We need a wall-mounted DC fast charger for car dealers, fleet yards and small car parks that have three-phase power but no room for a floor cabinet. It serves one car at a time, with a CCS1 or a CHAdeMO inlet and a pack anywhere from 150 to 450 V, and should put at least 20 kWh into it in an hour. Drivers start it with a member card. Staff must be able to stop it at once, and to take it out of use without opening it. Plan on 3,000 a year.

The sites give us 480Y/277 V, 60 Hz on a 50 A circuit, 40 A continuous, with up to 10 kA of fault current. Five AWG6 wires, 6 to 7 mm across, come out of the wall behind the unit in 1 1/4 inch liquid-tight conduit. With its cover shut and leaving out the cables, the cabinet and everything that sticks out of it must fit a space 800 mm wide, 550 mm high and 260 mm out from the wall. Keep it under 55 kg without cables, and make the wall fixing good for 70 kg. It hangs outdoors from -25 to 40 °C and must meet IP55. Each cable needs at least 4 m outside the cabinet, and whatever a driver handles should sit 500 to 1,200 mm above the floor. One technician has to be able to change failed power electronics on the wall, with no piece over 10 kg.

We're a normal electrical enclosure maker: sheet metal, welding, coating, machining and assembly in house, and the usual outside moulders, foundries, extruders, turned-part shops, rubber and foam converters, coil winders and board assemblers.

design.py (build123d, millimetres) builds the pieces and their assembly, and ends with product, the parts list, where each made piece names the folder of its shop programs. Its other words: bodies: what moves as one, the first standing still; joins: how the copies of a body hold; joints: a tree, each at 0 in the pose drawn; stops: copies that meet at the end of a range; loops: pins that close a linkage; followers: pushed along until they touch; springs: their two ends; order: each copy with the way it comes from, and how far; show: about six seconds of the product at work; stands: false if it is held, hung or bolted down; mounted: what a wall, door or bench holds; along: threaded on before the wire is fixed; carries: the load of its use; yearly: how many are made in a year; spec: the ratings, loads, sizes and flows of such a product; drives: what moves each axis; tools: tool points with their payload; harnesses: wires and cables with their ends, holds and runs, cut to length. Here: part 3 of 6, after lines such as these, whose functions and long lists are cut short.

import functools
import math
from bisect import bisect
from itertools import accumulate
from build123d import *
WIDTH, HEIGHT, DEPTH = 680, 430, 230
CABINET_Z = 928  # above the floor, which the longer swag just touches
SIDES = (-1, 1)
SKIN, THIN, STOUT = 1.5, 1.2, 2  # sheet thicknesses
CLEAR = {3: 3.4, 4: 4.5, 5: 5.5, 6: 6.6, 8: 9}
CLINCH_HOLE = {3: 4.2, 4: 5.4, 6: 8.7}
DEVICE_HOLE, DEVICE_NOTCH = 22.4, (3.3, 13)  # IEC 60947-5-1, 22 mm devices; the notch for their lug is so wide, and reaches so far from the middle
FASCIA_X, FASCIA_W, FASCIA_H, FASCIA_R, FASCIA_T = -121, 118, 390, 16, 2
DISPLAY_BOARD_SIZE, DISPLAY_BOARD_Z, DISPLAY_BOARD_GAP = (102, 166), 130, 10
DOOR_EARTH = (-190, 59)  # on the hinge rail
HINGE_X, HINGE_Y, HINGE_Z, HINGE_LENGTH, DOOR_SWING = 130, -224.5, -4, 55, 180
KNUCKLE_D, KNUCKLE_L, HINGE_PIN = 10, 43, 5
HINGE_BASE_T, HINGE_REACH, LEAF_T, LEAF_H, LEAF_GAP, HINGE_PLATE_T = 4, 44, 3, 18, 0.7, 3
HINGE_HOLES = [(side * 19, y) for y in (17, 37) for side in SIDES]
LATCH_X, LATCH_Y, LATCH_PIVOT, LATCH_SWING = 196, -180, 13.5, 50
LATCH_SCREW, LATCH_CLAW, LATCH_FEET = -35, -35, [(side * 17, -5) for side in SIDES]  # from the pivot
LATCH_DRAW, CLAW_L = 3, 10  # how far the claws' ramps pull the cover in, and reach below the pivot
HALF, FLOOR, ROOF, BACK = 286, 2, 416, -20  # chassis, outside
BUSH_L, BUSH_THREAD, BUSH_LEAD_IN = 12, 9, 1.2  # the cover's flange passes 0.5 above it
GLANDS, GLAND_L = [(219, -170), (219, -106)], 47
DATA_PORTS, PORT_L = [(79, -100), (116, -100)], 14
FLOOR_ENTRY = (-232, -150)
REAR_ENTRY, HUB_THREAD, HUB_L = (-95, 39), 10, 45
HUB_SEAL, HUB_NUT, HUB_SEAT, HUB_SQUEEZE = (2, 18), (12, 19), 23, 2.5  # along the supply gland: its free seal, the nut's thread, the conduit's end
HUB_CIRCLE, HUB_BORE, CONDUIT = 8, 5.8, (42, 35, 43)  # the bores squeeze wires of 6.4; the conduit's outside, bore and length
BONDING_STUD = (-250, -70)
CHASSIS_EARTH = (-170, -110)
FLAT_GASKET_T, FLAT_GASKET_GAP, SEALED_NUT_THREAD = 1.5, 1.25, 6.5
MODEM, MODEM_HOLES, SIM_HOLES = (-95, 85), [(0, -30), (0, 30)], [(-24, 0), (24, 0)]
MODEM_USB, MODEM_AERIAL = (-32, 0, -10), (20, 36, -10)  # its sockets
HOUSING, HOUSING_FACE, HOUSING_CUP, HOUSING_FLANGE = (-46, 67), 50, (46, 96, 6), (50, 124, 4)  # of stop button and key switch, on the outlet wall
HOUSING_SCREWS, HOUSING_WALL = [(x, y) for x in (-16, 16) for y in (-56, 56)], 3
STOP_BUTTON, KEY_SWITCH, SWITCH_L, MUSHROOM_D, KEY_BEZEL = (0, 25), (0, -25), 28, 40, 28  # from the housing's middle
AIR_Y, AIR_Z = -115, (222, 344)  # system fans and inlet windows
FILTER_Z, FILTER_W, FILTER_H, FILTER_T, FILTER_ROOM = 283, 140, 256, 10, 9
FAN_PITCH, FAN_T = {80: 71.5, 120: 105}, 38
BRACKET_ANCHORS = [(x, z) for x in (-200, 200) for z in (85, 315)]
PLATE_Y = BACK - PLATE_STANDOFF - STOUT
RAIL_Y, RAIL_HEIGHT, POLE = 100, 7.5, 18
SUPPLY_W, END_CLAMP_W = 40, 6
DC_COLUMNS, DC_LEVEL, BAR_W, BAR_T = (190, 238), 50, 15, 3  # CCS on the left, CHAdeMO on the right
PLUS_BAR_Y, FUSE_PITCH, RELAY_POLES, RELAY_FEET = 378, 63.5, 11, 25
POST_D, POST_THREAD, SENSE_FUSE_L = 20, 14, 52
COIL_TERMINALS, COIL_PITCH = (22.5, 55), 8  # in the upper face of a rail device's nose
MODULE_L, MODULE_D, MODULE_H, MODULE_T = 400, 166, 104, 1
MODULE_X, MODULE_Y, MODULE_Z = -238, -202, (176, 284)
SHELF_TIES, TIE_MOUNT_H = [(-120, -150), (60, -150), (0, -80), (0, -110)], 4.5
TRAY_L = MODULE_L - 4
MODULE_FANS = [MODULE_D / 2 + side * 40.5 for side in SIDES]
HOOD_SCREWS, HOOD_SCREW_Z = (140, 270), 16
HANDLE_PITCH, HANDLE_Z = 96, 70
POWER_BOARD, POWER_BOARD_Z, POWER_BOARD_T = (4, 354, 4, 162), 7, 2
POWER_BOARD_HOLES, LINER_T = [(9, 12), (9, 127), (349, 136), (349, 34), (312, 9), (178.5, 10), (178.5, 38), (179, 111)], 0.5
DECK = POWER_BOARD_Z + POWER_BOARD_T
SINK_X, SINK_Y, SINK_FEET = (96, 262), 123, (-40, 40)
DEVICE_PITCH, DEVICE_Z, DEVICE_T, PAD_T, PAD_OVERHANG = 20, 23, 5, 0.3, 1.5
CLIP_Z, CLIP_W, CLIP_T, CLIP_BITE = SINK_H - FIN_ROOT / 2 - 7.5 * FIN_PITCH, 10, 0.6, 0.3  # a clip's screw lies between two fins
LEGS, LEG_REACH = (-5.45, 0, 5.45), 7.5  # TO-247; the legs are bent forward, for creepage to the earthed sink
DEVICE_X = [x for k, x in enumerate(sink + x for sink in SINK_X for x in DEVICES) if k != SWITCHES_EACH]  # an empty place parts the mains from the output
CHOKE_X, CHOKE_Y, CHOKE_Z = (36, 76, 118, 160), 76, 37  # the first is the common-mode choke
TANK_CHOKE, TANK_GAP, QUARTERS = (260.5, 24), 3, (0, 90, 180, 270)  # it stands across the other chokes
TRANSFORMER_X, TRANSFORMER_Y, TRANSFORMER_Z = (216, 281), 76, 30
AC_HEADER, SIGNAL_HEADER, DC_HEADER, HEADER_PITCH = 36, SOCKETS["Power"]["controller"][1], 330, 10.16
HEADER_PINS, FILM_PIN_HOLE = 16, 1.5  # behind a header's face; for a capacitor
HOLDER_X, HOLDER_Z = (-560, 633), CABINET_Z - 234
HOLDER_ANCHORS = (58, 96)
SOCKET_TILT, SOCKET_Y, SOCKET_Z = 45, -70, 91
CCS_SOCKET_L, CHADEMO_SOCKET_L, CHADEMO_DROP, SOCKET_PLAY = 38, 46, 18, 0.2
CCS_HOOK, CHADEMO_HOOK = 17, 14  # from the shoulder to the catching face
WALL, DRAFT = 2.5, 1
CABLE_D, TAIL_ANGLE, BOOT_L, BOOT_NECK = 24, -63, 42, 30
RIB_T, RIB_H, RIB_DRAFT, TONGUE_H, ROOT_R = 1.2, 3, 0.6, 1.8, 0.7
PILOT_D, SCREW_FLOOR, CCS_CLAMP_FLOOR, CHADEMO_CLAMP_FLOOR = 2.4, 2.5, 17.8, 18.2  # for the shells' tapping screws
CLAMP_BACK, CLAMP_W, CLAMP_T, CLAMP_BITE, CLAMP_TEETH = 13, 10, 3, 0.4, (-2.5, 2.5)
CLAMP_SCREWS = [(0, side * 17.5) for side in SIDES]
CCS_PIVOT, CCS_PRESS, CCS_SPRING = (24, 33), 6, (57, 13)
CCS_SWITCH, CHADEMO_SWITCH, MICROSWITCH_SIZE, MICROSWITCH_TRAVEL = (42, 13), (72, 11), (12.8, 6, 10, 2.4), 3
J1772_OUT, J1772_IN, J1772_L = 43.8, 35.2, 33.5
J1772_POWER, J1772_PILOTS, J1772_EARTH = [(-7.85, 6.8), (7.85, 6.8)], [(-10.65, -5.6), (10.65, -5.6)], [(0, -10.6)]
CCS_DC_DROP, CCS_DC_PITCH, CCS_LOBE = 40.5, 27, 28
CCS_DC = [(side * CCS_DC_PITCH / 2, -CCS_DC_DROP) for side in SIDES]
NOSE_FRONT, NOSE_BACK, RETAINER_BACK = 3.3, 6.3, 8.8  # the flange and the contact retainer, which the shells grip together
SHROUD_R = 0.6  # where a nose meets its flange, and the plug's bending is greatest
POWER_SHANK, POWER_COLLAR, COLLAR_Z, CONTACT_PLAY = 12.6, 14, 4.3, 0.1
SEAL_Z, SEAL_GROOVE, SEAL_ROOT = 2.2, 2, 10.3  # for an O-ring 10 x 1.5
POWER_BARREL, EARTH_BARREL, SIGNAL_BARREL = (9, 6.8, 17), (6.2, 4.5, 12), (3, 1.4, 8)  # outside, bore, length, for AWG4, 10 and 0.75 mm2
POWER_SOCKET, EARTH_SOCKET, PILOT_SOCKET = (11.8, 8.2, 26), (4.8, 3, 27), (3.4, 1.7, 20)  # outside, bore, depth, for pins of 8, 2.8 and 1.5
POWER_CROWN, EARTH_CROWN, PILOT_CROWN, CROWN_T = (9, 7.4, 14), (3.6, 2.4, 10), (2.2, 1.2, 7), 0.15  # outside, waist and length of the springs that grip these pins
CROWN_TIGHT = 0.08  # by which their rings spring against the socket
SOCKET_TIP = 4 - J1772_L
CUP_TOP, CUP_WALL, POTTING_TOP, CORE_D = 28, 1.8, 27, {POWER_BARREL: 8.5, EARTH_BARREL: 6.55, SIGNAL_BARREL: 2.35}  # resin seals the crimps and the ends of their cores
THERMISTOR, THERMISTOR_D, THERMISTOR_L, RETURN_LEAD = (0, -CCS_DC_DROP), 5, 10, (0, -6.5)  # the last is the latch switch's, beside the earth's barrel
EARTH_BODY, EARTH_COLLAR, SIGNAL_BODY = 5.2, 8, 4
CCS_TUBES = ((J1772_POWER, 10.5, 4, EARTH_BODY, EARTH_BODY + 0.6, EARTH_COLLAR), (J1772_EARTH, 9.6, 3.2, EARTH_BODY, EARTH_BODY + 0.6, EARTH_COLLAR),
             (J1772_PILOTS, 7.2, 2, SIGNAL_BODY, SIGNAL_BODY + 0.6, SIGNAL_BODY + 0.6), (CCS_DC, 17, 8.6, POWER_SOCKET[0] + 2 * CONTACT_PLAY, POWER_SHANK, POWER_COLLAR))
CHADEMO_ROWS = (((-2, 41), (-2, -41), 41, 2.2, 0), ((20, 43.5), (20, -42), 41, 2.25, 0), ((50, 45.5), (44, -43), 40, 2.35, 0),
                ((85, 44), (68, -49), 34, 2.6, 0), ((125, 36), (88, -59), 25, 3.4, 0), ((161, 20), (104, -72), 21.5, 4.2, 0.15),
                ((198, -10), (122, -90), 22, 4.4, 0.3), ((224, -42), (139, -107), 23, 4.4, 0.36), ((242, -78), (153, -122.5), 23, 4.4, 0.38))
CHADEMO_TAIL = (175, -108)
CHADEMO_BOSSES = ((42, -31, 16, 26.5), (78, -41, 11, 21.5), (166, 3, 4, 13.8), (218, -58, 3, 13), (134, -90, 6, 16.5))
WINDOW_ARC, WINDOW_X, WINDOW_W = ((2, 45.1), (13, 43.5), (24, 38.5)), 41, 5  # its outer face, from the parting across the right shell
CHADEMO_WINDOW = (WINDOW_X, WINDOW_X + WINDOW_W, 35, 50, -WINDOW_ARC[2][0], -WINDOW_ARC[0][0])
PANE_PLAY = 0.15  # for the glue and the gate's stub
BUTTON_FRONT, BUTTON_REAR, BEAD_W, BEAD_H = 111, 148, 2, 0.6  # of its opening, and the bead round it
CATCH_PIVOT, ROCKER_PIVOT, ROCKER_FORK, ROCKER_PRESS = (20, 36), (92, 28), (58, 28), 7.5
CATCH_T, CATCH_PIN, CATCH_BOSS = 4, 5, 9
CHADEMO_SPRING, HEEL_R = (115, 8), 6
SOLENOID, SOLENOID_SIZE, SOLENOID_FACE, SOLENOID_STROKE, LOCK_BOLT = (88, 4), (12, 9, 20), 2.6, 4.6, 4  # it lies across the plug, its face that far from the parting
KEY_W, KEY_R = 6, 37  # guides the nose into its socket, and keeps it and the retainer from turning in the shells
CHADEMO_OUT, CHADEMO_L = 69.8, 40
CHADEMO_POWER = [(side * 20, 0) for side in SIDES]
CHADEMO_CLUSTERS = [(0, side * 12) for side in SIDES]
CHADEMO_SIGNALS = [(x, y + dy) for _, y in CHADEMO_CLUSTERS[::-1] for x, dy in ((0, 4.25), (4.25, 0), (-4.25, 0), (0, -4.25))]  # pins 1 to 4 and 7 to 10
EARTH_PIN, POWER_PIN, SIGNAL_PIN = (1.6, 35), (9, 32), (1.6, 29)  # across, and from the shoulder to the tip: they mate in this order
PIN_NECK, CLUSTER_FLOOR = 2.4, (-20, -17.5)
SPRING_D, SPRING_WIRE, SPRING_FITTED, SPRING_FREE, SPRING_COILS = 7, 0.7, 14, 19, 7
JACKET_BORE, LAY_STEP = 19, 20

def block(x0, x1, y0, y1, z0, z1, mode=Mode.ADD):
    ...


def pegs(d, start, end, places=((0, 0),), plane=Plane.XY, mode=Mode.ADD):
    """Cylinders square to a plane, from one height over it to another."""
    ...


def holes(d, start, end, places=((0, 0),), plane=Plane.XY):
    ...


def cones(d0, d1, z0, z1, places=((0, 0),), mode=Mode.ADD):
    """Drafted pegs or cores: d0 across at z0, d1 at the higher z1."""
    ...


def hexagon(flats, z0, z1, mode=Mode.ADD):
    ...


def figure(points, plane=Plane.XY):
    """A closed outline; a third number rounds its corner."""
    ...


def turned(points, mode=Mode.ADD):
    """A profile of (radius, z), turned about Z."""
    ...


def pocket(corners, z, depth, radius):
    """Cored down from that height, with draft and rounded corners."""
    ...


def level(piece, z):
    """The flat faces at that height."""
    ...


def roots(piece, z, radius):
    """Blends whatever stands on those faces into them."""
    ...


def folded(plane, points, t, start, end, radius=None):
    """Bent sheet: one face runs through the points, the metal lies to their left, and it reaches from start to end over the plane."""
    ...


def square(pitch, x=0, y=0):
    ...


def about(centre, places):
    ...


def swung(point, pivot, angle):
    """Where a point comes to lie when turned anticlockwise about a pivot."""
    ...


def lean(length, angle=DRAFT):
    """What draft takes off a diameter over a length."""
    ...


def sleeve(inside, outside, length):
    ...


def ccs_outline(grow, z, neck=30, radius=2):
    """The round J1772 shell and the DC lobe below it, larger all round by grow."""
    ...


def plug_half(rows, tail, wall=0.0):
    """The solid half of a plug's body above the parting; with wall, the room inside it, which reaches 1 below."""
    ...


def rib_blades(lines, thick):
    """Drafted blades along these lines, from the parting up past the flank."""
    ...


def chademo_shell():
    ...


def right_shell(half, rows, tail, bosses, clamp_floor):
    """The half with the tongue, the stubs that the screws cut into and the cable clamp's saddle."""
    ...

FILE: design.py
def solenoid_cradle():
    """Three walls take the thumb's force off the lock's solenoid, which stands on a rib; its leads leave by the open side."""
    wide, high, long = SOLENOID_SIZE
    x, y, shelf = wide / 2 + 1.05, high / 2 + 1.05, CHADEMO_SWITCH[1] - SOLENOID[1] - 0.8
    with BuildPart() as cradle:
        rib_blades([about(SOLENOID, [(0, -y), (0, y)])], 1.6)
        split(bisect_by=Plane.XY.offset(SOLENOID_FACE + long))
        rib_blades([about(SOLENOID, line) for line in (((-x, -y), (-x, y + 2)), ((x, -y), (x, y + 2)), ((-x, y), (x, y)), ((-x - 4, shelf), (-x, shelf)))], 1.6)
        split(bisect_by=Plane.XY.offset(SOLENOID_FACE))
        add(plug_half(CHADEMO_ROWS, CHADEMO_TAIL, WALL / 2), mode=Mode.INTERSECT)
        mirror(about=Plane.XY, mode=Mode.REPLACE)
    return cradle.part


def make_chademo_right_shell():
    with BuildPart() as shell:
        add(right_shell(chademo_shell(), CHADEMO_ROWS, CHADEMO_TAIL, CHADEMO_BOSSES, CHADEMO_CLAMP_FLOOR))
        add(solenoid_cradle())
        block(*CHADEMO_WINDOW, Mode.SUBTRACT)
    return shell.part


def make_catch_pane():
    """The clear window through which the catch's tail is seen."""
    inner = about((0, -WALL), WINDOW_ARC)
    with BuildPart() as pane:
        with BuildSketch(Plane.XY.offset(PANE_PLAY)):
            with BuildLine():
                ThreePointArc(*inner)
                ThreePointArc(*WINDOW_ARC)
                for k in (0, -1):
                    Line(WINDOW_ARC[k], inner[k])
            make_face()
        extrude(amount=WINDOW_W - PANE_PLAY, taper=RIB_DRAFT)
    return pane.part


def make_cable_clamp():
    """Two screws draw it down onto the saddle's bosses, and its teeth into the jacket."""
    reach, outer = CLAMP_SCREWS[1][1] + 3.5, CABLE_D / 2 + CLAMP_T
    with BuildPart() as clamp:
        pegs(2 * outer, -CLAMP_W, CLAMP_W, plane=Plane.YZ)
        block(-CLAMP_W, CLAMP_W, -reach, reach, 0, CLAMP_T)
        holes(CABLE_D + 0.4, -CLAMP_W, CLAMP_W, plane=Plane.YZ)
        for x in CLAMP_TEETH:
            revolve(figure([(x - 0.3, CABLE_D / 2 - CLAMP_BITE), (x + 0.3, CABLE_D / 2 - CLAMP_BITE), (x + 1.3, outer - 2), (x - 1.3, outer - 2)]), Axis.X)
        with BuildSketch():
            RectangleRounded(CLAMP_W, 2 * reach, 3)
        extrude(amount=outer + 1, taper=DRAFT, mode=Mode.INTERSECT)
        holes(3.2, 0, CLAMP_T, CLAMP_SCREWS)
    return clamp.part


def make_ccs_latch():
    """Hook, pivot and thumb button in one, cored from both flanks down to a web."""
    outline = [(-25, 31), (-20, 26.5), (-CCS_HOOK, 26.5), (-CCS_HOOK, 30), (14, 30), (19, 27), (76, 27), (105, 16), (109, 16, 1), (110.5, 27, 3), (71, 40, 2), (70, 36), (62, 36), (24, 39, 20), (0, 36), (-25, 35, 2)]
    pockets = ([(-22, 31.2), (-19, 29.2), (-19, 31.9), (-2, 31.9), (-2, 34), (-22, 33.3)], [(0, 32), (14.5, 32), (19.5, 29.2), (19.5, 36.3), (0, 34)],
               [(28.5, 29.5), (44, 29.5), (44, 35), (28.5, 36.2)], [(46, 29.5), (69, 29.5), (69, 33.6), (61, 33.6), (46, 34.8)],
               [(72, 29.5), (76.5, 29.5), (106.8, 18.5), (107.5, 24), (73.5, 35.5)])
    with BuildPart() as latch:
        extrude(figure(outline), 6, taper=DRAFT)
        for corners in pockets:
            pocket(corners, 6, 4.7, 0.5)
        mirror(about=Plane.XY)
        pegs(5, -27.5, -24, [(CCS_SPRING[0], 0)], Plane.XZ)
        holes(3.2, -6, 6, [CCS_PIVOT])
    return latch.part


def make_chademo_catch():
    """Its tooth sinks into the nose when the button's fork lifts its tail. The pivot lies in line with the tooth, so a pull of 750 N does not turn it."""
    (x, y), (fork, tail) = CATCH_PIVOT, ROCKER_FORK
    outline = [(-26, 29, 1), (-CHADEMO_HOOK, 27), (48, tail - 1.5), (fork, tail - 1.5), (fork, tail + 1.5), (48, tail + 1.5), (x + 5, y), (x + 5, y + 5, 4), (x - 5, y + 5, 4),
               (x - 5, 34.4, 1.5), (-CHADEMO_HOOK, 34.4, 0.6), (-CHADEMO_HOOK, 38.5), (-16, 38.5), (-26, 33, 1)]
    with BuildPart() as catch:
        extrude(figure(outline), CATCH_T / 2, both=True)
        pegs(5, -CATCH_T / 2, CATCH_T / 2, [ROCKER_FORK])
        holes(CATCH_PIN + 0.2, -CATCH_T, CATCH_T, [CATCH_PIVOT])
    return catch.part


def make_chademo_button():
    """A rocker: fork in front, thumb pad behind, and a heel with an eye that the lock's plunger passes through."""
    (x, y), spring, front, rear = ROCKER_FORK, CHADEMO_SPRING[0], BUTTON_FRONT + 1, BUTTON_REAR - 1.5
    eye, sole = SOLENOID[0], SOLENOID[1] - HEEL_R
    web = [(x - 3, 22), (eye - HEEL_R, 22, 2), (eye - HEEL_R, sole, 4), (eye + HEEL_R, sole, 4), (eye + 2 * HEEL_R, 22, 2), (132, 22), (132, 28), (front, 33),
           (x - 3, 34), (x - 3, y + 2.6), (x + 5, y + 2.6, 1.5), (x + 5, y - 2.6, 1.5), (x - 3, y - 2.6)]
    pad = [(front, 22), (132, 22), (rear - 1, 20), (rear, 28.7, 2), (125, 36.5, 4), (121, 42, 2), (front, 42.5, 2)]
    with BuildPart() as button:
        extrude(figure(web), 2, taper=DRAFT)
        extrude(figure(pad), 10.2, taper=DRAFT)
        pocket([(front + 1.8, 24.2), (132, 24.2), (rear - 2.8, 22.4), (rear - 2.3, 27.3), (123.5, 34.8), (120, 40), (front + 1.8, 40.3)], 10.2, 9, ROOT_R)
        cones(8, 8 - lean(6), 0, 6, [ROCKER_PIVOT])
        extrude(figure([(spring - 2.5, 23), (spring - 2.4, 19, 1), (spring + 2.4, 19, 1), (spring + 2.5, 23)]), 1.1, taper=DRAFT)  # the tongue that the spring sits on
        mirror(about=Plane.XY)
        holes(3.2, -6, 6, [ROCKER_PIVOT])
        holes(LOCK_BOLT + 0.5, -2, 2, [SOLENOID])
    return button.part


def contact_seats(places, shank, collar):
    for d, z0, z1 in ((shank + CONTACT_PLAY, 0, COLLAR_Z), (collar + 2 * CONTACT_PLAY, COLLAR_Z, NOSE_BACK)):
        cones(d, d + lean(z1 - z0, RIB_DRAFT), z0, z1, places)


def ccs_chambers():
    """The contacts float in these, between the lip at the mouth and the retainer."""
    with BuildPart() as chambers:
        for places, _, _, body, shank, collar in CCS_TUBES:
            cones(body + CONTACT_PLAY / 2, shank + CONTACT_PLAY, SOCKET_TIP, 0, places)
            contact_seats(places, shank, collar)
    return chambers.part


def make_ccs_nose():
    """The contact carrier. z = 0 is the plug's shoulder, and the vehicle lies toward -z."""
    slim, middle = lean(J1772_L + NOSE_FRONT, RIB_DRAFT) / 2, (J1772_IN + J1772_OUT) / 4
    with BuildPart() as nose:
        extrude(ccs_outline(2.2, NOSE_FRONT), NOSE_BACK - NOSE_FRONT)
        loft([ccs_outline(-slim / 2, -J1772_L, 2, 1), ccs_outline(slim / 2, NOSE_FRONT, 2, 1)], ruled=True)
        roots(nose, NOSE_FRONT, SHROUD_R)
        cones(J1772_IN + slim, J1772_IN - slim, -J1772_L, NOSE_FRONT, mode=Mode.SUBTRACT)
        with BuildSketch(Plane.XY.offset(-J1772_L)):
            with Locations((0, -CCS_DC_DROP)):
                SlotCenterToCenter(CCS_DC_PITCH, CCS_LOBE - 4)
        extrude(amount=J1772_L + NOSE_FRONT, taper=RIB_DRAFT, mode=Mode.SUBTRACT)
        for places, outside, *_ in CCS_TUBES:
            cones(outside - 2 * slim, outside, 1 - J1772_L, NOSE_FRONT, places)
        fillet(level(nose, NOSE_FRONT).filter_by(lambda face: len(face.inner_wires()) > 1).edges(), ROOT_R)
        for places, _, mouth, *_ in CCS_TUBES:
            cones(mouth + 1, mouth, 1 - J1772_L, SOCKET_TIP, places, Mode.SUBTRACT)
        add(ccs_chambers(), mode=Mode.SUBTRACT)
        turned([(middle - 1.4, NOSE_BACK), (middle - 1.1, NOSE_FRONT, 1), (middle + 1.1, NOSE_FRONT, 1), (middle + 1.4, NOSE_BACK)], Mode.SUBTRACT)  # cores the ring's root
    return nose.part


def ccs_cup(grow, z):
    return ccs_outline(grow - 0.4, z, 12, 1 - grow)


def chademo_cup(grow, z):
    with BuildSketch(Plane.XY.offset(z)) as outline:
        SlotOverall(58 + 2 * grow, 44 + 2 * grow)
    return outline.sketch


def cup_room(outline, top, mode=Mode.ADD):
    loft([outline(-CUP_WALL, RETAINER_BACK), outline(lean(top - RETAINER_BACK, DRAFT) / 2 - CUP_WALL, top)], ruled=True, mode=mode)


def crimp_cup(outline, barrels):
    """A wall on a retainer's back round all crimp barrels. The cores pass its holes first, and are crimped in the open beyond them."""
    loft([outline(0, RETAINER_BACK), outline(-lean(CUP_TOP - RETAINER_BACK, DRAFT) / 2, CUP_TOP)], ruled=True)
    cup_room(outline, CUP_TOP, Mode.SUBTRACT)
    for places, sizes in barrels:
        holes(max(sizes[0] + 0.2, CORE_D[sizes] + 0.35), NOSE_BACK, RETAINER_BACK, places)


def potting(outline, barrels):
    """Resin fills the cup to above the crimps, and bonds to the cores' insulation."""
    cup_room(outline, POTTING_TOP)
    for places, sizes in barrels:
        holes(sizes[0], RETAINER_BACK, NOSE_BACK + sizes[2], places)
        holes(CORE_D[sizes], NOSE_BACK + sizes[2], POTTING_TOP, [place for place in places if place != CHADEMO_SIGNALS[2]])


CCS_BARRELS = ((CCS_DC, POWER_BARREL), (J1772_EARTH, EARTH_BARREL), (J1772_PILOTS, SIGNAL_BARREL))
CHADEMO_BARRELS = ((CHADEMO_POWER, POWER_BARREL), (CHADEMO_SIGNALS, SIGNAL_BARREL))


def make_ccs_retainer():
    """Takes the thrust of mating from the contacts' collars to the shells' bulkhead; the thermistor sits between the DC contacts."""
    with BuildPart() as retainer:
        extrude(ccs_outline(2.2, NOSE_BACK), RETAINER_BACK - NOSE_BACK)
        crimp_cup(ccs_cup, CCS_BARRELS)
        holes(THERMISTOR_D + 0.2, NOSE_BACK, RETAINER_BACK, [THERMISTOR])
        with BuildSketch(Plane.XY.offset(NOSE_BACK)):  # the latch switch's lead passes beside the earth's core
            SlotCenterPoint(((Vector(J1772_EARTH[0]) + RETURN_LEAD) / 2), RETURN_LEAD, 2)
        extrude(amount=RETAINER_BACK - NOSE_BACK, mode=Mode.SUBTRACT)
    return retainer.part


def make_ccs_potting():
    with BuildPart() as resin:
        potting(ccs_cup, CCS_BARRELS)
        holes(THERMISTOR_D, RETAINER_BACK, POTTING_TOP, [THERMISTOR])
        holes(1.45, RETAINER_BACK + 3, POTTING_TOP, [RETURN_LEAD])
    return resin.part


def chademo_chambers():
    with BuildPart() as chambers:
        contact_seats(CHADEMO_POWER, POWER_SHANK, POWER_COLLAR)
        cones(14.2, 14.8, CLUSTER_FLOOR[1], NOSE_BACK, CHADEMO_CLUSTERS)
        pegs(PIN_NECK + CONTACT_PLAY, *CLUSTER_FLOOR, CHADEMO_SIGNALS)
    return chambers.part


def key_outline(z):
    return figure([(-KEY_W / 2, -KEY_R), (KEY_W / 2, -KEY_R), (KEY_W / 2, 3.6 - KEY_R), (-KEY_W / 2, 3.6 - KEY_R)], Plane.XY.offset(z))


def make_chademo_nose():
    """The shroud and contact carrier, slotted at the top for the catch and keyed below."""
    tip, slim = -CHADEMO_L, lean(CHADEMO_L + NOSE_FRONT, RIB_DRAFT)
    with BuildPart() as nose:
        pegs(CHADEMO_OUT + 5, NOSE_FRONT, NOSE_BACK)
        cones(CHADEMO_OUT - slim, CHADEMO_OUT, tip, NOSE_FRONT)
        roots(nose, NOSE_FRONT, SHROUD_R)
        extrude(key_outline(NOSE_FRONT), tip + 1 - NOSE_FRONT, taper=RIB_DRAFT)
        cones(CHADEMO_OUT - 5, CHADEMO_OUT - 5 - slim, tip, NOSE_FRONT, mode=Mode.SUBTRACT)
        for places, d, floor in ((CHADEMO_POWER, 19, 0), (CHADEMO_CLUSTERS, 19, CLUSTER_FLOOR[0])):
            cones(d - slim, d, tip + 2, NOSE_FRONT, places)
            cones(d - 3.8, d - 3.8 - slim, tip + 2, floor, places, Mode.SUBTRACT)
            fillet(level(nose, floor).edges(), ROOT_R)
        fillet(level(nose, NOSE_FRONT).sort_by(SortBy.AREA)[-1].edges(), ROOT_R)
        add(chademo_chambers(), mode=Mode.SUBTRACT)
        add(catch_slot(), mode=Mode.SUBTRACT)
    return nose.part


def catch_slot():
    with BuildPart() as slot:
        extrude(figure([(-2.4, -28, 1), (2.4, -28, 1), (2.9, RETAINER_BACK), (-2.9, RETAINER_BACK)], Plane.XZ.offset(-24)), -16)
    return slot.part


def make_chademo_retainer():
    with BuildPart() as retainer:
        pegs(CHADEMO_OUT + 5, NOSE_BACK, RETAINER_BACK)
        extrude(key_outline(RETAINER_BACK), 2.5, taper=DRAFT)
        crimp_cup(chademo_cup, CHADEMO_BARRELS)
        add(catch_slot(), mode=Mode.SUBTRACT)
    return retainer.part


def make_chademo_potting():
    with BuildPart() as resin:
        potting(chademo_cup, CHADEMO_BARRELS)
    return resin.part


def contact(front, barrel, socket=None, crown=None):
    """Turned from its front profile and a crimp barrel; a socket is drilled for the pin, and at its mouth for the crown spring."""
    outside, bore, length = barrel
    end = NOSE_BACK + length
    with BuildPart() as piece:
        turned([(0, front[0][1]), *front, (front[-1][0], NOSE_BACK), (outside / 2, NOSE_BACK), (outside / 2, end), (0, end)])
        holes(bore, NOSE_BACK + 3, end)
        if barrel == POWER_BARREL:
            add(Pos(0, 0, SEAL_Z) * sleeve(SEAL_ROOT, POWER_COLLAR, SEAL_GROOVE), mode=Mode.SUBTRACT)
        if socket:
            holes(socket[1], SOCKET_TIP, SOCKET_TIP + socket[2])
            holes(crown[0], SOCKET_TIP, SOCKET_TIP + crown[2])
            cones(crown[0] + 0.4, crown[0], SOCKET_TIP, SOCKET_TIP + 0.2, mode=Mode.SUBTRACT)
    return piece.part


def shoulders(start, *steps):
    """A turned profile from its first (diameter, z); at each step's z it grows to that diameter."""
    points = [(start[0] / 2, start[1])]
    for d, z in steps:
        points += [(points[-1][0], z), (d / 2, z)]
    return points


def pointed(pin, *steps):
    """The same for a pin with a lead-in."""
    d, length = pin
    return [(0.3 * d, -length), *shoulders((d, 0.35 * d - length), *steps)]


CCS_POWER_PROFILE = shoulders((POWER_SOCKET[0], SOCKET_TIP), (POWER_SHANK, 0), (POWER_COLLAR, COLLAR_Z))

CCS_EARTH_PROFILE = shoulders((EARTH_SOCKET[0], SOCKET_TIP), (EARTH_BODY, SOCKET_TIP + EARTH_CROWN[2] + 2), (EARTH_COLLAR, COLLAR_Z))
CCS_PILOT_PROFILE = shoulders((PILOT_SOCKET[0], SOCKET_TIP), (SIGNAL_BODY, SOCKET_TIP + PILOT_CROWN[2] + 2))
POWER_PIN_PROFILE = pointed(POWER_PIN, (POWER_SHANK, 0), (POWER_COLLAR, COLLAR_Z))
EARTH_PIN_PROFILE, SIGNAL_PIN_PROFILE = (pointed(pin, (PIN_NECK, CLUSTER_FLOOR[0] - 1), (SIGNAL_BODY, CLUSTER_FLOOR[1])) for pin in (EARTH_PIN, SIGNAL_PIN))


def make_ccs_power_contact():
    return contact(CCS_POWER_PROFILE, POWER_BARREL, POWER_SOCKET, POWER_CROWN)


def make_ccs_earth_contact():
    return contact(CCS_EARTH_PROFILE, EARTH_BARREL, EARTH_SOCKET, EARTH_CROWN)


def make_ccs_pilot_contact():
    return contact(CCS_PILOT_PROFILE, SIGNAL_BARREL, PILOT_SOCKET, PILOT_CROWN)


def make_chademo_power_pin():
    return contact(POWER_PIN_PROFILE, POWER_BARREL)


def make_chademo_earth_pin():
    return contact(EARTH_PIN_PROFILE, SIGNAL_BARREL)


def make_chademo_signal_pin():
    return contact(SIGNAL_PIN_PROFILE, SIGNAL_BARREL)


def make_cable_boot():
    """Strain relief; its groove sits in the end wall of the two shells."""
    with BuildPart() as boot:
        turned([(CABLE_D / 2, -6), (17, -6), (17, -WALL - 0.4), (BOOT_NECK / 2, -WALL - 0.4), (BOOT_NECK / 2, 0), (19, 0), (18.5, 10), (14.5, BOOT_L, 1), (CABLE_D / 2, BOOT_L)])
    return boot.part


def make_jacket_seal():
    """Shrunk over the jacket's cut end; its hot-melt fills the room between the cores, so that no water gets into the cable. z = 0 is the cut."""
    jacket, cores = CABLE_D / 2, JACKET_BORE / 2
    with BuildPart() as seal:
        turned([(jacket, 5.5), (jacket + 1, 5.5), (jacket + 1, -1), (cores + 1, -3.5), (cores, -3.5), (cores, 0), (jacket, 0)])
    return seal.part


def make_latch_spring():
    with BuildPart() as spring:
        pegs(SPRING_D, 0, SPRING_FITTED)
        holes(SPRING_D - 2 * SPRING_WIRE, 0, SPRING_FITTED)
    return spring.part


# ======== Standard parts

PITCH = {3: 0.5, 4: 0.7, 5: 0.8, 6: 1}


@functools.cache
def pan_screw(d, length):
    """ISO 7045, and tapping screws."""
    head, high = {2.9: (5.5, 2.4), 3: (5.6, 2.4), 3.5: (6.6, 2.9), 4: (8, 3.1), 5: (9.5, 3.7), 6: (12, 4.6)}[d]
    tip = [(d / 2, -length)] if d in PITCH else [(d / 10, -length), (d / 2, 0.8 * d - length)]
    with BuildPart() as screw:
        turned([(0, -length), *tip, (d / 2, 0), (head / 2, 0), (head / 2, high, 0.55 * high), (0, high)])
        block(-d / 2, d / 2, -d / 10, d / 10, high / 2, high, Mode.SUBTRACT)
        block(-d / 10, d / 10, -d / 2, d / 2, high / 2, high, Mode.SUBTRACT)
    return screw.part


@functools.cache
def button_screw(length):
    """ISO 7380 M4."""
    with BuildPart() as screw:
        turned([(0, -length), (2, -length), (2, 0), (3.8, 0), (3.8, 0.35), (3.2, 1.2), (1.6, 2.2), (0, 2.2)])
        hexagon(2.5, 0.9, 2.2, Mode.SUBTRACT)
    return screw.part


@functools.cache
def hex_bolt(d, length):
    with BuildPart() as bolt:
        hexagon(*{6: (10, 0, 4), 8: (13, 0, 5.3)}[d])
        pegs(d, -length, 0)
    return bolt.part


@functools.cache
def nut(d, flats, high):
    with BuildPart() as piece:
        hexagon(flats, 0, high)
        holes(d, 0, high)
    return piece.part


@functools.cache
def ring(outside, inside, length):
    """Washers, standoffs, and without a bore studs and pins."""
    with BuildPart() as piece:
        pegs(outside, 0, length)
        if inside:
            holes(inside, 0, length)
    return piece.part


@functools.cache
def clinch_nut(d):
    body, high = {3: (6.3, 1.5), 4: (7.9, 2), 6: (11, 4)}[d]
    with BuildPart() as piece:
        pegs(body, 0, high)
        pegs(CLINCH_HOLE[d], -0.9, 0)
        holes(d, -0.9, high)
    return piece.part


def make_sealed_nut():
    """A clinch nut M4 with a closed end, for holes that rain stands on."""
    with BuildPart() as piece:
        add(clinch_nut(4))
        pegs(6.2, 0, SEALED_NUT_THREAD + 1.5)
        holes(4, 0, SEALED_NUT_THREAD)
    return piece.part


def crown_spring(outside, waist, length):
    """A cage of eight leaves, bowed inward between two rings that press into the socket's mouth."""
    r, band = (outside + CROWN_TIGHT) / 2, length / 7
    outer = [(r, 0), (r, band), (waist / 2 + CROWN_T, length / 2), (r, length - band), (r, length)]
    with BuildPart() as crown:
        turned([*outer, *[(x - CROWN_T, z) for x, z in outer[::-1]]])
        with Locations(*[Pos(0, 0, length / 2) * Rot(0, 0, 45 * k) for k in range(4)]):
            Box(2 * outside, waist / 8, length - 2 * band, mode=Mode.SUBTRACT)
    return crown.part


def spacer(d, flats, length):
    with BuildPart() as piece:
        hexagon(flats, 0, length)
        pegs(d, -6, 0)
        holes(d, length - 8, length)
    return piece.part


def o_ring(bore, cord):
    with BuildPart() as seal:
        Torus((bore + cord) / 2, cord / 2)
    return seal.part


def make_thumb_screw():
    """The cross hole takes a padlock or a seal."""
    with BuildPart() as screw:
        turned([(0, -8), (2, -8), (2, 0), (5.5, 0), (5.5, 3), (4, 3), (4, 6), (5.5, 6), (5.5, 13, 1), (0, 13)])
        holes(3.3, -6, 6, [(0, 9.5)], Plane.YZ)
    return screw.part


def make_cable_gland():
    with BuildPart() as gland:
        turned([(0, -12), (20, -12), (20, 0), (26, 0), (26, 2), (20, 2), (20, 19), (22.5, 19), (22.5, GLAND_L, 7), (0, GLAND_L)])
        hexagon(46, 2, 9)
        hexagon(45.5, 19, 39)
        holes(CABLE_D, -12, GLAND_L)
    return gland.part


def make_entry_cap():
    with BuildPart() as cap:
        turned([(0, 1), (22, 1), (22, -HUB_THREAD), (25, -HUB_THREAD), (25, 0), (32, 0), (32, 5, 2), (0, 5)])
        block(-12, 12, -1.5, 1.5, 3, 5, Mode.SUBTRACT)
    return cap.part


def hub_bores():
    """For N, L3, L2, L1 and PE."""
    return [swung((0, -HUB_CIRCLE), (0, 0), 72 * k) for k in range(1, 6)]


def make_supply_gland():
    """A stuffing box for the site's five wires; z = 0 lies on the chassis' back."""
    outside, bore, _ = CONDUIT
    with BuildPart() as gland:
        turned([(bore / 2, -HUB_THREAD, 2), (25, -HUB_THREAD), (25, 0), (29, 0), (29, 2), (25, 2), (25, HUB_NUT[1]), (outside / 2, HUB_NUT[1]),
                (outside / 2, HUB_SEAL[0]), (bore / 2, HUB_SEAL[0])])
        add(Pos(0, 0, 2) * nut(outside, 54, 6))
    return gland.part


def make_conduit_adapter():
    """Screwed onto the gland, its spigot squeezes the seal; the cap at its other end closes a ring on the conduit."""
    (outside, bore, _), spigot, root = CONDUIT, HUB_SEAL[1] - HUB_SQUEEZE, HUB_NUT[1] + 2
    with BuildPart() as adapter:
        turned([(bore / 2, spigot), (outside / 2 - 0.2, spigot), (outside / 2 - 0.2, root), (25, root), (25, HUB_L, 2), (outside / 2, HUB_L),
                (outside / 2, HUB_SEAT), (bore / 2, HUB_SEAT)])
        for z0, z1 in ((HUB_NUT[0], 26), (30, 41)):
            add(Pos(0, 0, z0) * nut(50, 54, z1 - z0))
    return adapter.part


def make_supply_seal():
    """It grips each of the site's five wires, and bears on the gland's shoulder."""
    with BuildPart() as seal:
        pegs(CONDUIT[0], *HUB_SEAL)
        holes(HUB_BORE, *HUB_SEAL, hub_bores())
    return seal.part


def make_data_port():
    """A sealed feed-through socket under its ribbed screw cap."""
    with BuildPart() as port:
        turned([(0, -PORT_L), (12.5, -PORT_L), (12.5, 0), (16, 0), (16, 3), (13, 3), (13, 7), (15, 7), (15, 21, 1.5), (4.5, 21), (4, 25), (0, 25)])
        pegs(3, 7, 19, [swung((14.7, 0), (0, 0), 30 * k) for k in range(12)])
        block(-6, 6, -4, 4, -PORT_L, -1, Mode.SUBTRACT)
    return port.part


def make_antenna():
    with BuildPart() as antenna:
        turned([(0, -12), (6, -12), (6, 0), (24, 0), (23, 13, 6), (0, 13)])
    return antenna.part


def make_grommet():
    with BuildPart() as grommet:
        turned([(4, -2.5), (10.5, -2.5), (10.5, 0), (8, 0), (8, SKIN), (9.2, SKIN), (7.5, SKIN + 2.5), (4, SKIN + 2.5)])
    return grommet.part


def make_tie_mount():
    with BuildPart() as mount:
        block(-9.5, 9.5, -9.5, 9.5, 0, 1.2)
        block(-4.5, 4.5, -2, 2, 1.2, TIE_MOUNT_H)
        block(-3, 3, -2, 2, 1.2, TIE_MOUNT_H - 1.2, Mode.SUBTRACT)
    return mount.part


def make_hinge_base():
    """The heel behind the knuckle stops the cover when it hangs straight down."""
    half, heel, top = HINGE_LENGTH / 2, DEPTH + HINGE_Y, FLOOR - HINGE_Z
    under = top - HINGE_BASE_T
    with BuildPart() as base:
        extrude(figure([(heel, top), (heel, HINGE_Z + 0.2), (heel + 3, HINGE_Z + 0.2), (heel + 6, under), (HINGE_REACH, under), (HINGE_REACH, top)], Plane.YZ), half, both=True)
        for side in SIDES:
            pegs(KNUCKLE_D, side * KNUCKLE_L / 2, side * half, plane=Plane.YZ)
            block(side * KNUCKLE_L / 2, side * half, 0, heel, HINGE_Z + 0.2, KNUCKLE_D / 2)
        pegs(HINGE_PIN, -half, half, plane=Plane.YZ)
        holes(CLEAR[4], under, top, HINGE_HOLES)
    return base.part


def make_hinge_leaf():
    """Its step sits under the rail's edge, clear of the cover's skin."""
    half, face, edge = KNUCKLE_L / 2 - 0.1, -DEPTH - HINGE_Y, FLOOR - HINGE_Z
    step, under, seat = face + SKIN + LEAF_GAP, -HINGE_Z - LEAF_GAP, face + SKIN + STOUT
    with BuildPart() as leaf:
        pegs(KNUCKLE_D, -half, half, plane=Plane.YZ)
        extrude(figure([(face, 0), (face, under), (step, under), (step, edge), (seat, edge), (seat, LEAF_H), (seat + LEAF_T, LEAF_H), (seat + LEAF_T, 0)], Plane.YZ), half, both=True)
        holes(HINGE_PIN, -half, half, plane=Plane.YZ)
    return leaf.part


def make_security_bush():  # ISO 13918 IT
    with BuildPart() as bush:
        pegs(7.1, 0, BUSH_L)
        chamfer(level(bush, BUSH_L).edges(), BUSH_LEAD_IN)
        pegs(9, 0, 1)
        holes(4, BUSH_L - BUSH_THREAD, BUSH_L)
    return bush.part


def make_latch_base():
    with BuildPart() as base:
        block(-23, 23, -26, 18, 0, 2)
        block(-5, 5, -24, -20, 2, LATCH_PIVOT + 1)
        block(-4, 4, -3, 3, 2, LATCH_PIVOT)
        pegs(6, -4, 4, [(0, LATCH_PIVOT)], Plane.YZ)
        pegs(3, -9, 9, [(0, LATCH_PIVOT)], Plane.YZ)
        holes(CLEAR[4], 0, 2, LATCH_FEET)
    return base.part


def make_latch_lever():
    """z = 0 is its pivot. The claws draw the cover onto the gasket; the tail stops on the base."""
    swing = math.radians(LATCH_SWING)
    tip, tail = LATCH_CLAW - LATCH_DRAW, (LATCH_PIVOT - 2 + math.cos(swing)) / math.sin(swing)
    with BuildPart() as lever:
        block(-12, 12, LATCH_CLAW - 2, tail, 1, 3)
        extrude(figure([(LATCH_CLAW - 2, 3), (tip - 0.8, -CLAW_L), (tip, -CLAW_L), (LATCH_CLAW, -1), (LATCH_CLAW, 3)], Plane.YZ), 12, both=True)
        block(-8, 8, tip - 1, LATCH_SCREW + 9, -CLAW_L, 3, Mode.SUBTRACT)
        pegs(8, -9, 9, plane=Plane.YZ)
        block(-4.1, 4.1, -4.5, tail, -4, 4, Mode.SUBTRACT)
        holes(3.05, -9, 9, plane=Plane.YZ)
    return lever.part


def fan_case(size):
    """Air leaves at z = 0, between the four struts that carry the motor."""
    with BuildPart() as case:
        for z in (0, FAN_T - 7):
            with BuildSketch(Plane.XY.offset(z)):
                RectangleRounded(size, size, 4)
            extrude(amount=7)
        pegs(size - 1, 0, FAN_T)
        holes(size - 4, 0, FAN_T)
        block(1 - size / 2, size / 2 - 1, -1.5, 1.5, 0, 3)
        block(-1.5, 1.5, 1 - size / 2, size / 2 - 1, 0, 3)
        pegs(size * 0.45, 0, 3)
        pegs(size * 0.35, 3, 28)
        holes(4, 0, FAN_T, square(FAN_PITCH[size]))
    return case.part


def fan_rotor(size):
    with BuildPart() as rotor:
        with Locations(*[Rot(0, 0, 360 / 7 * k) * Pos(size / 3, 0, 20) * Rot(48, 0, 0) for k in range(7)]):
            Box(size / 3, 32, 1.6)
        pegs(size - 6, 0, FAN_T, mode=Mode.INTERSECT)
        pegs(size * 0.45, 4, 35)
        holes(size * 0.35 + 0.1, 4, 28.05)
    return rotor.part


def panel_device(d, bezel, high, deep, bore, sunk):
    """The fixed part of a button or key switch; z = 0 is the panel's face."""
    with BuildPart() as body:
        turned([(0, -deep), (d / 2, -deep), (d / 2, 0), (bezel / 2, 0), (bezel / 2, high, high / 3), (bore / 2, high), (bore / 2, -sunk), (0, -sunk)])
    return body.part


def keyed_device(bezel, high, bore, sunk):
    """A 22 mm device, whose lug lies in the panel's notch (IEC 60947-5-1)."""
    half, reach = DEVICE_NOTCH[0] / 2 - 0.15, DEVICE_NOTCH[1] - 0.3
    with BuildPart() as body:
        add(panel_device(22, bezel, high, SWITCH_L, bore, sunk))
        block(-half, half, bore / 2 + 1, reach, 0.5 - HOUSING_WALL, 0)
    return body.part


def make_button_cap():
    with BuildPart() as cap:
        turned([(0, -6), (8.45, -6), (8.45, 2.5, 0.8), (0, 2.5)])
    return cap.part


def make_stop_mushroom():
    with BuildPart() as head:
        turned([(0, -6), (7.95, -6), (7.95, 13), (MUSHROOM_D / 2, 13), (MUSHROOM_D / 2, 23, 7), (0, 25)])
    return head.part


def make_key_barrel():
    with BuildPart() as barrel:
        pegs(13.9, -14, 5)
        extrude(figure([(-4, 5), (4, 5), (4, 9), (11, 12, 3), (11, 28, 6), (-11, 28, 6), (-11, 12, 3), (-4, 9)], Plane.YZ), 1, both=True)
    return barrel.part


def din_rail(length):
    """EN 60715, 35 x 7.5."""
    with BuildPart() as rail:
        top = RAIL_HEIGHT - 1
        folded(Plane.YZ, [(-17.5, top), (-13.5, top), (-13.5, 0), (13.5, 0), (13.5, top), (17.5, top)], 1, -length / 2, length / 2, 0.3)
        with BuildSketch():
            with GridLocations(25, 0, int(length // 25), 1):
                SlotOverall(15, 5.3)
        extrude(amount=1, mode=Mode.SUBTRACT)
    return rail.part


def din_foot(wide):
    """Hook and catch for EN 60715; z = 0 lies on the rail's lips."""
    for side in SIDES:
        block(-wide / 2, wide / 2, side * 17.7, side * 24, -5, 0)
        block(-wide / 2, wide / 2, side * 16, side * 17.7, -5, -1.2)


def rail_device(poles, handle=False):
    """A modular device with a screw terminal above and below each pole; without a handle it has four small ones for coil and signal contact."""
    half = poles * POLE / 2
    with BuildPart() as device:
        extrude(figure([(-42, 0), (42, 0), (42, 44), (22.5, 44), (22.5, 66), (-22.5, 66), (-22.5, 44), (-42, 44)], Plane.YZ), half, both=True)
        din_foot(2 * half)
        ways = [((k + 0.5) * POLE - half, side * 36) for k in range(poles) for side in SIDES]
        with Locations(*[(x, y, 20) for x, y in ways]):
            Box(8, 12, 8, mode=Mode.SUBTRACT)
        holes(10, 36, 44, ways)
        holes(5, 24, 36, ways)
        if handle:
            block(3 - half, half - 3, -9, 9, 56, 66, Mode.SUBTRACT)
            pegs(3, 3 - half, half - 3, [(0, 63)], Plane.YZ)
        else:
            holes(3, -COIL_TERMINALS[0], 8 - COIL_TERMINALS[0], [((k - 1.5) * COIL_PITCH, COIL_TERMINALS[1]) for k in range(4)], Plane.XZ)
    return device.part


def breaker_handle(poles):
    half = poles * POLE / 2 - 3.1
    with BuildPart() as handle:
        pegs(12, -half, half, plane=Plane.YZ)
        block(-half, half, -2.5, 2.5, 0, 16)
        holes(3.05, -half, half, plane=Plane.YZ)
    return handle.part


def rail_box(wide, high, deep):
    with BuildPart() as box:
        block(-wide / 2, wide / 2, -high / 2, high / 2, 0, deep)
        din_foot(wide)
    return box.part


def make_supply():
    with BuildPart() as supply:
        add(rail_box(SUPPLY_W, 84, 100))
        for side in SIDES:
            holes(4, side * 34, side * 42, [(x, 80) for x in (-4, 4)], Plane.XZ)
        with Locations(*[(0, side * 42, z) for side in SIDES for z in range(14, 66, 8)]):
            Box(28, 3, 3, mode=Mode.SUBTRACT)
    return supply.part


def make_comb():
    with BuildPart() as comb:
        block(-6 * POLE + 2, 6 * POLE - 2, -48, -42, 9, 25)
        with Locations(*[((k - 5.5) * POLE, -36, 16.75) for k in range(12)]):
            Box(4, 12, 1.5)
    return comb.part


def make_dc_relay():
    poles, feet = [(0, side * RELAY_POLES) for side in SIDES], [(0, side * RELAY_FEET) for side in SIDES]
    with BuildPart() as relay:
        with BuildSketch():
            SlotCenterToCenter(2 * RELAY_FEET, 12, rotation=90)
        extrude(amount=4)
        pegs(40, 0, DC_LEVEL - 2)
        pegs(13, DC_LEVEL - 2, DC_LEVEL, poles)
        holes(6, DC_LEVEL - 12, DC_LEVEL, poles)
        holes(CLEAR[4], 0, 4, feet)
    return relay.part


def make_insulating_post():
    with BuildPart() as post:
        pegs(POST_D, 0, DC_LEVEL)
        hexagon(POST_D + 2, POST_THREAD, DC_LEVEL - POST_THREAD)
        holes(6, 0, POST_THREAD)
        holes(6, DC_LEVEL - POST_THREAD, DC_LEVEL)
    return post.part


def make_sense_fuse():
    """Screwed straight into the bar, so that no thin wire lies ahead of it."""
    with BuildPart() as fuse:
        turned([(0, -7), (3, -7), (3, 0), (6, 0), (6, 4), (7.5, 4), (7.5, SENSE_FUSE_L, 2), (0, SENSE_FUSE_L)])
        hexagon(13, 0, 4)
    return fuse.part


def make_dc_fuse():
    """BS 88-4, bolted tags."""
    with BuildPart() as fuse:
        block(-6.35, 6.35, -7, FUSE_PITCH + 7, 0, 1.5)
        pegs(19, 12 - FUSE_PITCH, -12, [(0, 0.75)], Plane.XZ)
        holes(7, 0, 1.5, [(0, 0), (0, FUSE_PITCH)])
    return fuse.part


def make_shunt():
    pitch = DC_COLUMNS[1] - DC_COLUMNS[0]
    with BuildPart() as shunt:
        block(-8, pitch + 8, -7.5, 7.5, 0, 3)
        block(14, pitch - 14, -7.5, 7.5, 0, 1.5, Mode.SUBTRACT)
        holes(CLEAR[6], 0, 3, [(0, 0), (pitch, 0)])
    return shunt.part


def plain_box(wide, high, deep):
    with BuildPart() as box:
        block(-wide / 2, wide / 2, -high / 2, high / 2, 0, deep)
    return box.part


def make_modem():
    with BuildPart() as modem:
        block(-32, 32, -36, 36, -20, 0)
        block(-8, 8, -1, 1, -14, 0, Mode.SUBTRACT)
        with Locations(MODEM_USB):
            Box(13, 8.4, 2.6, mode=Mode.SUBTRACT)
        with Locations(MODEM_AERIAL):
            Cylinder(3.2, 8, rotation=(90, 0, 0), mode=Mode.SUBTRACT)
        holes(3, -8, 0, MODEM_HOLES + SIM_HOLES)
    return modem.part


def make_interlock():
    with BuildPart() as switch:
        block(-6, 20, -7, 7, 0, 4)
        block(7, 20, -7, 7, 4, 21)
        holes(CLEAR[4], 0, 4)
    return switch.part


def make_to247():
    foot, reach = DEVICE_Z + LINER_T, LEG_REACH - PAD_T
    with BuildPart() as device:
        block(-7.9, 7.9, -14.8, 6.2, 0, DEVICE_T)
        for x in LEGS:
            folded(Plane.YZ, [(-14.8, 2.8), (-18, 2.8), (-18, reach + 0.3), (-foot - POWER_BOARD_T - 1, reach + 0.3)], 0.6, x - 0.6, x + 0.6)
        pegs(3, foot - 0.6, foot, [(x, reach) for x in LEGS], Plane.XZ)  # solder fillets
        holes(3.6, 0, DEVICE_T)
    return device.part


def make_device_clip():
    """Screwed to the sink above the pad; it presses on the package over its chip."""
    screw, arch = CLIP_Z - DEVICE_Z, DEVICE_T + 3
    with BuildPart() as clip:
        folded(Plane.YZ, [(-9, DEVICE_T + 1), (-6, DEVICE_T - CLIP_BITE), (9, arch), (screw - 4.5, arch), (screw - 4.5, -PAD_T), (screw + 4.5, -PAD_T)], CLIP_T, -CLIP_W / 2, CLIP_W / 2)
        holes(CLEAR[3], -PAD_T, CLIP_T, [(0, screw)])
    return clip.part


def header_ways(poles):
    return [(k - (poles - 1) / 2) * HEADER_PITCH for k in range(poles)]


def header(poles):
    """Push-in spring terminal; the wires enter at y = 0, and a screwdriver in the slot above each, also from the front, frees it."""
    with BuildPart() as terminal:
        block(-poles * HEADER_PITCH / 2, poles * HEADER_PITCH / 2, 0, 22, 0, 22)
        holes(6.5, -12, 0, [(x, 10) for x in header_ways(poles)], Plane.XZ)
        with Locations(*[(x, 4, 18) for x in header_ways(poles)]):
            Box(6, 8, 2.5, mode=Mode.SUBTRACT)
        pegs(1.8, -4, 0, [(x, HEADER_PINS) for x in header_ways(poles)])
    return terminal.part


def film_capacitor(sizes, pins):
    with BuildPart() as capacitor:
        add(plain_box(*sizes))
        fillet(capacitor.edges().filter_by(Axis.Z), 1)
        pegs(1.2, -4, 0, pins)
    return capacitor.part


def make_module_handle():
    half = HANDLE_PITCH / 2
    with BuildPart() as handle:
        folded(Plane.XZ, [(half + 4, 0), (half + 4, 22), (-half - 4, 22), (-half - 4, 0)], 8, -5, 5, 3)
        holes(4, 0, 9, [(side * half, 0) for side in SIDES])
    return handle.part


def plunger_case(wide, high, long, bore):
    """Microswitch or solenoid; its plunger comes out at z = 0."""
    with BuildPart() as case:
        block(-wide / 2, wide / 2, -high / 2, high / 2, -long, 0)
        holes(bore + 0.1, 2 - long, 0)
    return case.part


def make_charge_lamp():
    with BuildPart() as lamp:
        turned([(0, -10), (3, -10), (3, -0.5), (4.5, -0.5), (4.5, 1.5, 1.2), (0, 1.5)])
    return lamp.part


# ======== Places

FLIP = Rot(180, 0, 0)
TO_FRONT, TO_RIGHT = Plane.XZ.location, Plane.YZ.location
TO_LEFT, TO_WALL = TO_RIGHT * Rot(0, 180, 0), TO_FRONT * Rot(0, 180, 0)
SIDE_VIEW = Plane((0, 0, 0), x_dir=(0, 0, 1), z_dir=(-1, 0, 0)).location
CABINET = Pos(0, 0, CABINET_Z)
DOOR = CABINET * Pos(0, -DEPTH, 0) * TO_FRONT
PLATE = CABINET * Pos(0, PLATE_Y, 0) * TO_FRONT
RAIL = PLATE * Pos(0, RAIL_Y, RAIL_HEIGHT)
MODULES = [CABINET * Pos(MODULE_X, MODULE_Y, z) for z in MODULE_Z]
HOLDERS = [Pos(x, 0, HOLDER_Z) for x in HOLDER_X]
SEATS = [holder * Pos(0, SOCKET_Y, SOCKET_Z) * Rot(90 + SOCKET_TILT, 0, 0) for holder in HOLDERS]
CCS_FACE, CHADEMO_FACE = SEATS[0] * Pos(0, 0, CCS_SOCKET_L), SEATS[1] * Pos(0, -CHADEMO_DROP, CHADEMO_SOCKET_L)
CCS, CHADEMO = CCS_FACE * SIDE_VIEW, CHADEMO_FACE * SIDE_VIEW


def spread(frames, places, z=0, turn=Location()):
    """One location for each place in each frame."""
    return [frame * Pos(x, y, z) * turn for frame in (frames if isinstance(frames, list) else [frames]) for x, y in places]


def lifted(frames, z):
    return [frame * Pos(0, 0, z) for frame in frames]


HINGES = spread(CABINET, [(side * HINGE_X, HINGE_Y) for side in SIDES], HINGE_Z)
LATCHES = spread(CABINET, [(side * LATCH_X, LATCH_Y) for side in SIDES], ROOF)
FILTERS = [CABINET * Pos(-HALF, AIR_Y, FILTER_Z) * TO_LEFT, CABINET * Pos(HALF, AIR_Y, FILTER_Z) * TO_RIGHT]
MODEM_WALL = CABINET * Pos(HALF, *MODEM) * TO_RIGHT
MODEM_BACK = MODEM_WALL * Pos(0, 0, -SKIN)
HOUSING_SEAT = CABINET * Pos(-HALF, *HOUSING) * TO_LEFT
STOP, KEY = spread(HOUSING_SEAT, [STOP_BUTTON, KEY_SWITCH], HOUSING_FACE)
ENTRIES = [CABINET * Pos(*FLOOR_ENTRY, FLOOR) * FLIP, CABINET * Pos(REAR_ENTRY[0], BACK, REAR_ENTRY[1]) * TO_WALL]
GLAND_SEATS = spread(CABINET, GLANDS, FLOOR, FLIP)
EARTH_STUDS = [CABINET * Pos(*BONDING_STUD, FLOOR + SKIN) * FLIP, CABINET * Pos(*CHASSIS_EARTH, FLOOR)]
DOOR_SKIN, DOOR_STUD = CABINET * Pos(0, SKIN - DEPTH, 0), DOOR * Pos(*DOOR_EARTH, -SKIN) * FLIP
DISPLAY_BOARD = DOOR * Pos(FASCIA_X, DISPLAY_BOARD_Z, -DISPLAY_BOARD_GAP) * Rot(0, 180, 0)
ANCHORS = spread(CABINET * TO_FRONT, BRACKET_ANCHORS, STOUT) + spread([h * TO_FRONT for h in HOLDERS], [(0, z) for z in HOLDER_ANCHORS], STOUT)
SYSTEM_FANS = spread(CABINET * TO_RIGHT, [(AIR_Y, z) for z in AIR_Z], SKIN - HALF)
SHROUD = CABINET * Pos(SKIN - HALF + FAN_T, 0, 0) * TO_RIGHT
SMALL_FANS = spread([m * TO_RIGHT for m in MODULES], [(y, MODULE_H / 2) for y in MODULE_FANS], TRAY_L - MODULE_T - FAN_T)
SINKS = spread(MODULES, [(x, SINK_Y) for x in SINK_X], DECK + LINER_T)
PADS = [sink * Pos(0, 0, DEVICE_Z) * TO_FRONT for sink in SINKS]
TO247S = spread(MODULES, [(x, SINK_Y - PAD_T) for x in DEVICE_X], DECK + LINER_T + DEVICE_Z, TO_FRONT)
CHOKES = spread(MODULES, [(x, CHOKE_Y) for x in CHOKE_X[1:]], DECK + CHOKE_Z, TO_RIGHT)
MAINS_CHOKES = spread(MODULES, [(CHOKE_X[0], CHOKE_Y)], DECK + CHOKE_Z, TO_RIGHT)
TANK_FEET = spread(MODULES, [TANK_CHOKE], DECK, Rot(0, 0, 90))
TANK_CHOKES = spread(TANK_FEET, [(0, 0)], CHOKE_Z, TO_RIGHT)
TRANSFORMERS = spread(MODULES, [(x, TRANSFORMER_Y) for x in TRANSFORMER_X], DECK + TRANSFORMER_Z, TO_RIGHT)
HOOD_FIXINGS = [m * Pos(x, y, HOOD_SCREW_Z) * turn for m in MODULES for y, turn in ((0, TO_FRONT), (MODULE_D, TO_WALL)) for x in HOOD_SCREWS]
HANDLES = [m * Pos(MODULE_L / 2, 0, HANDLE_Z) * TO_FRONT for m in MODULES]
INSIDE, GROMMET_OUT = HALF - SKIN, PLATE_Y - HOUSING[0]
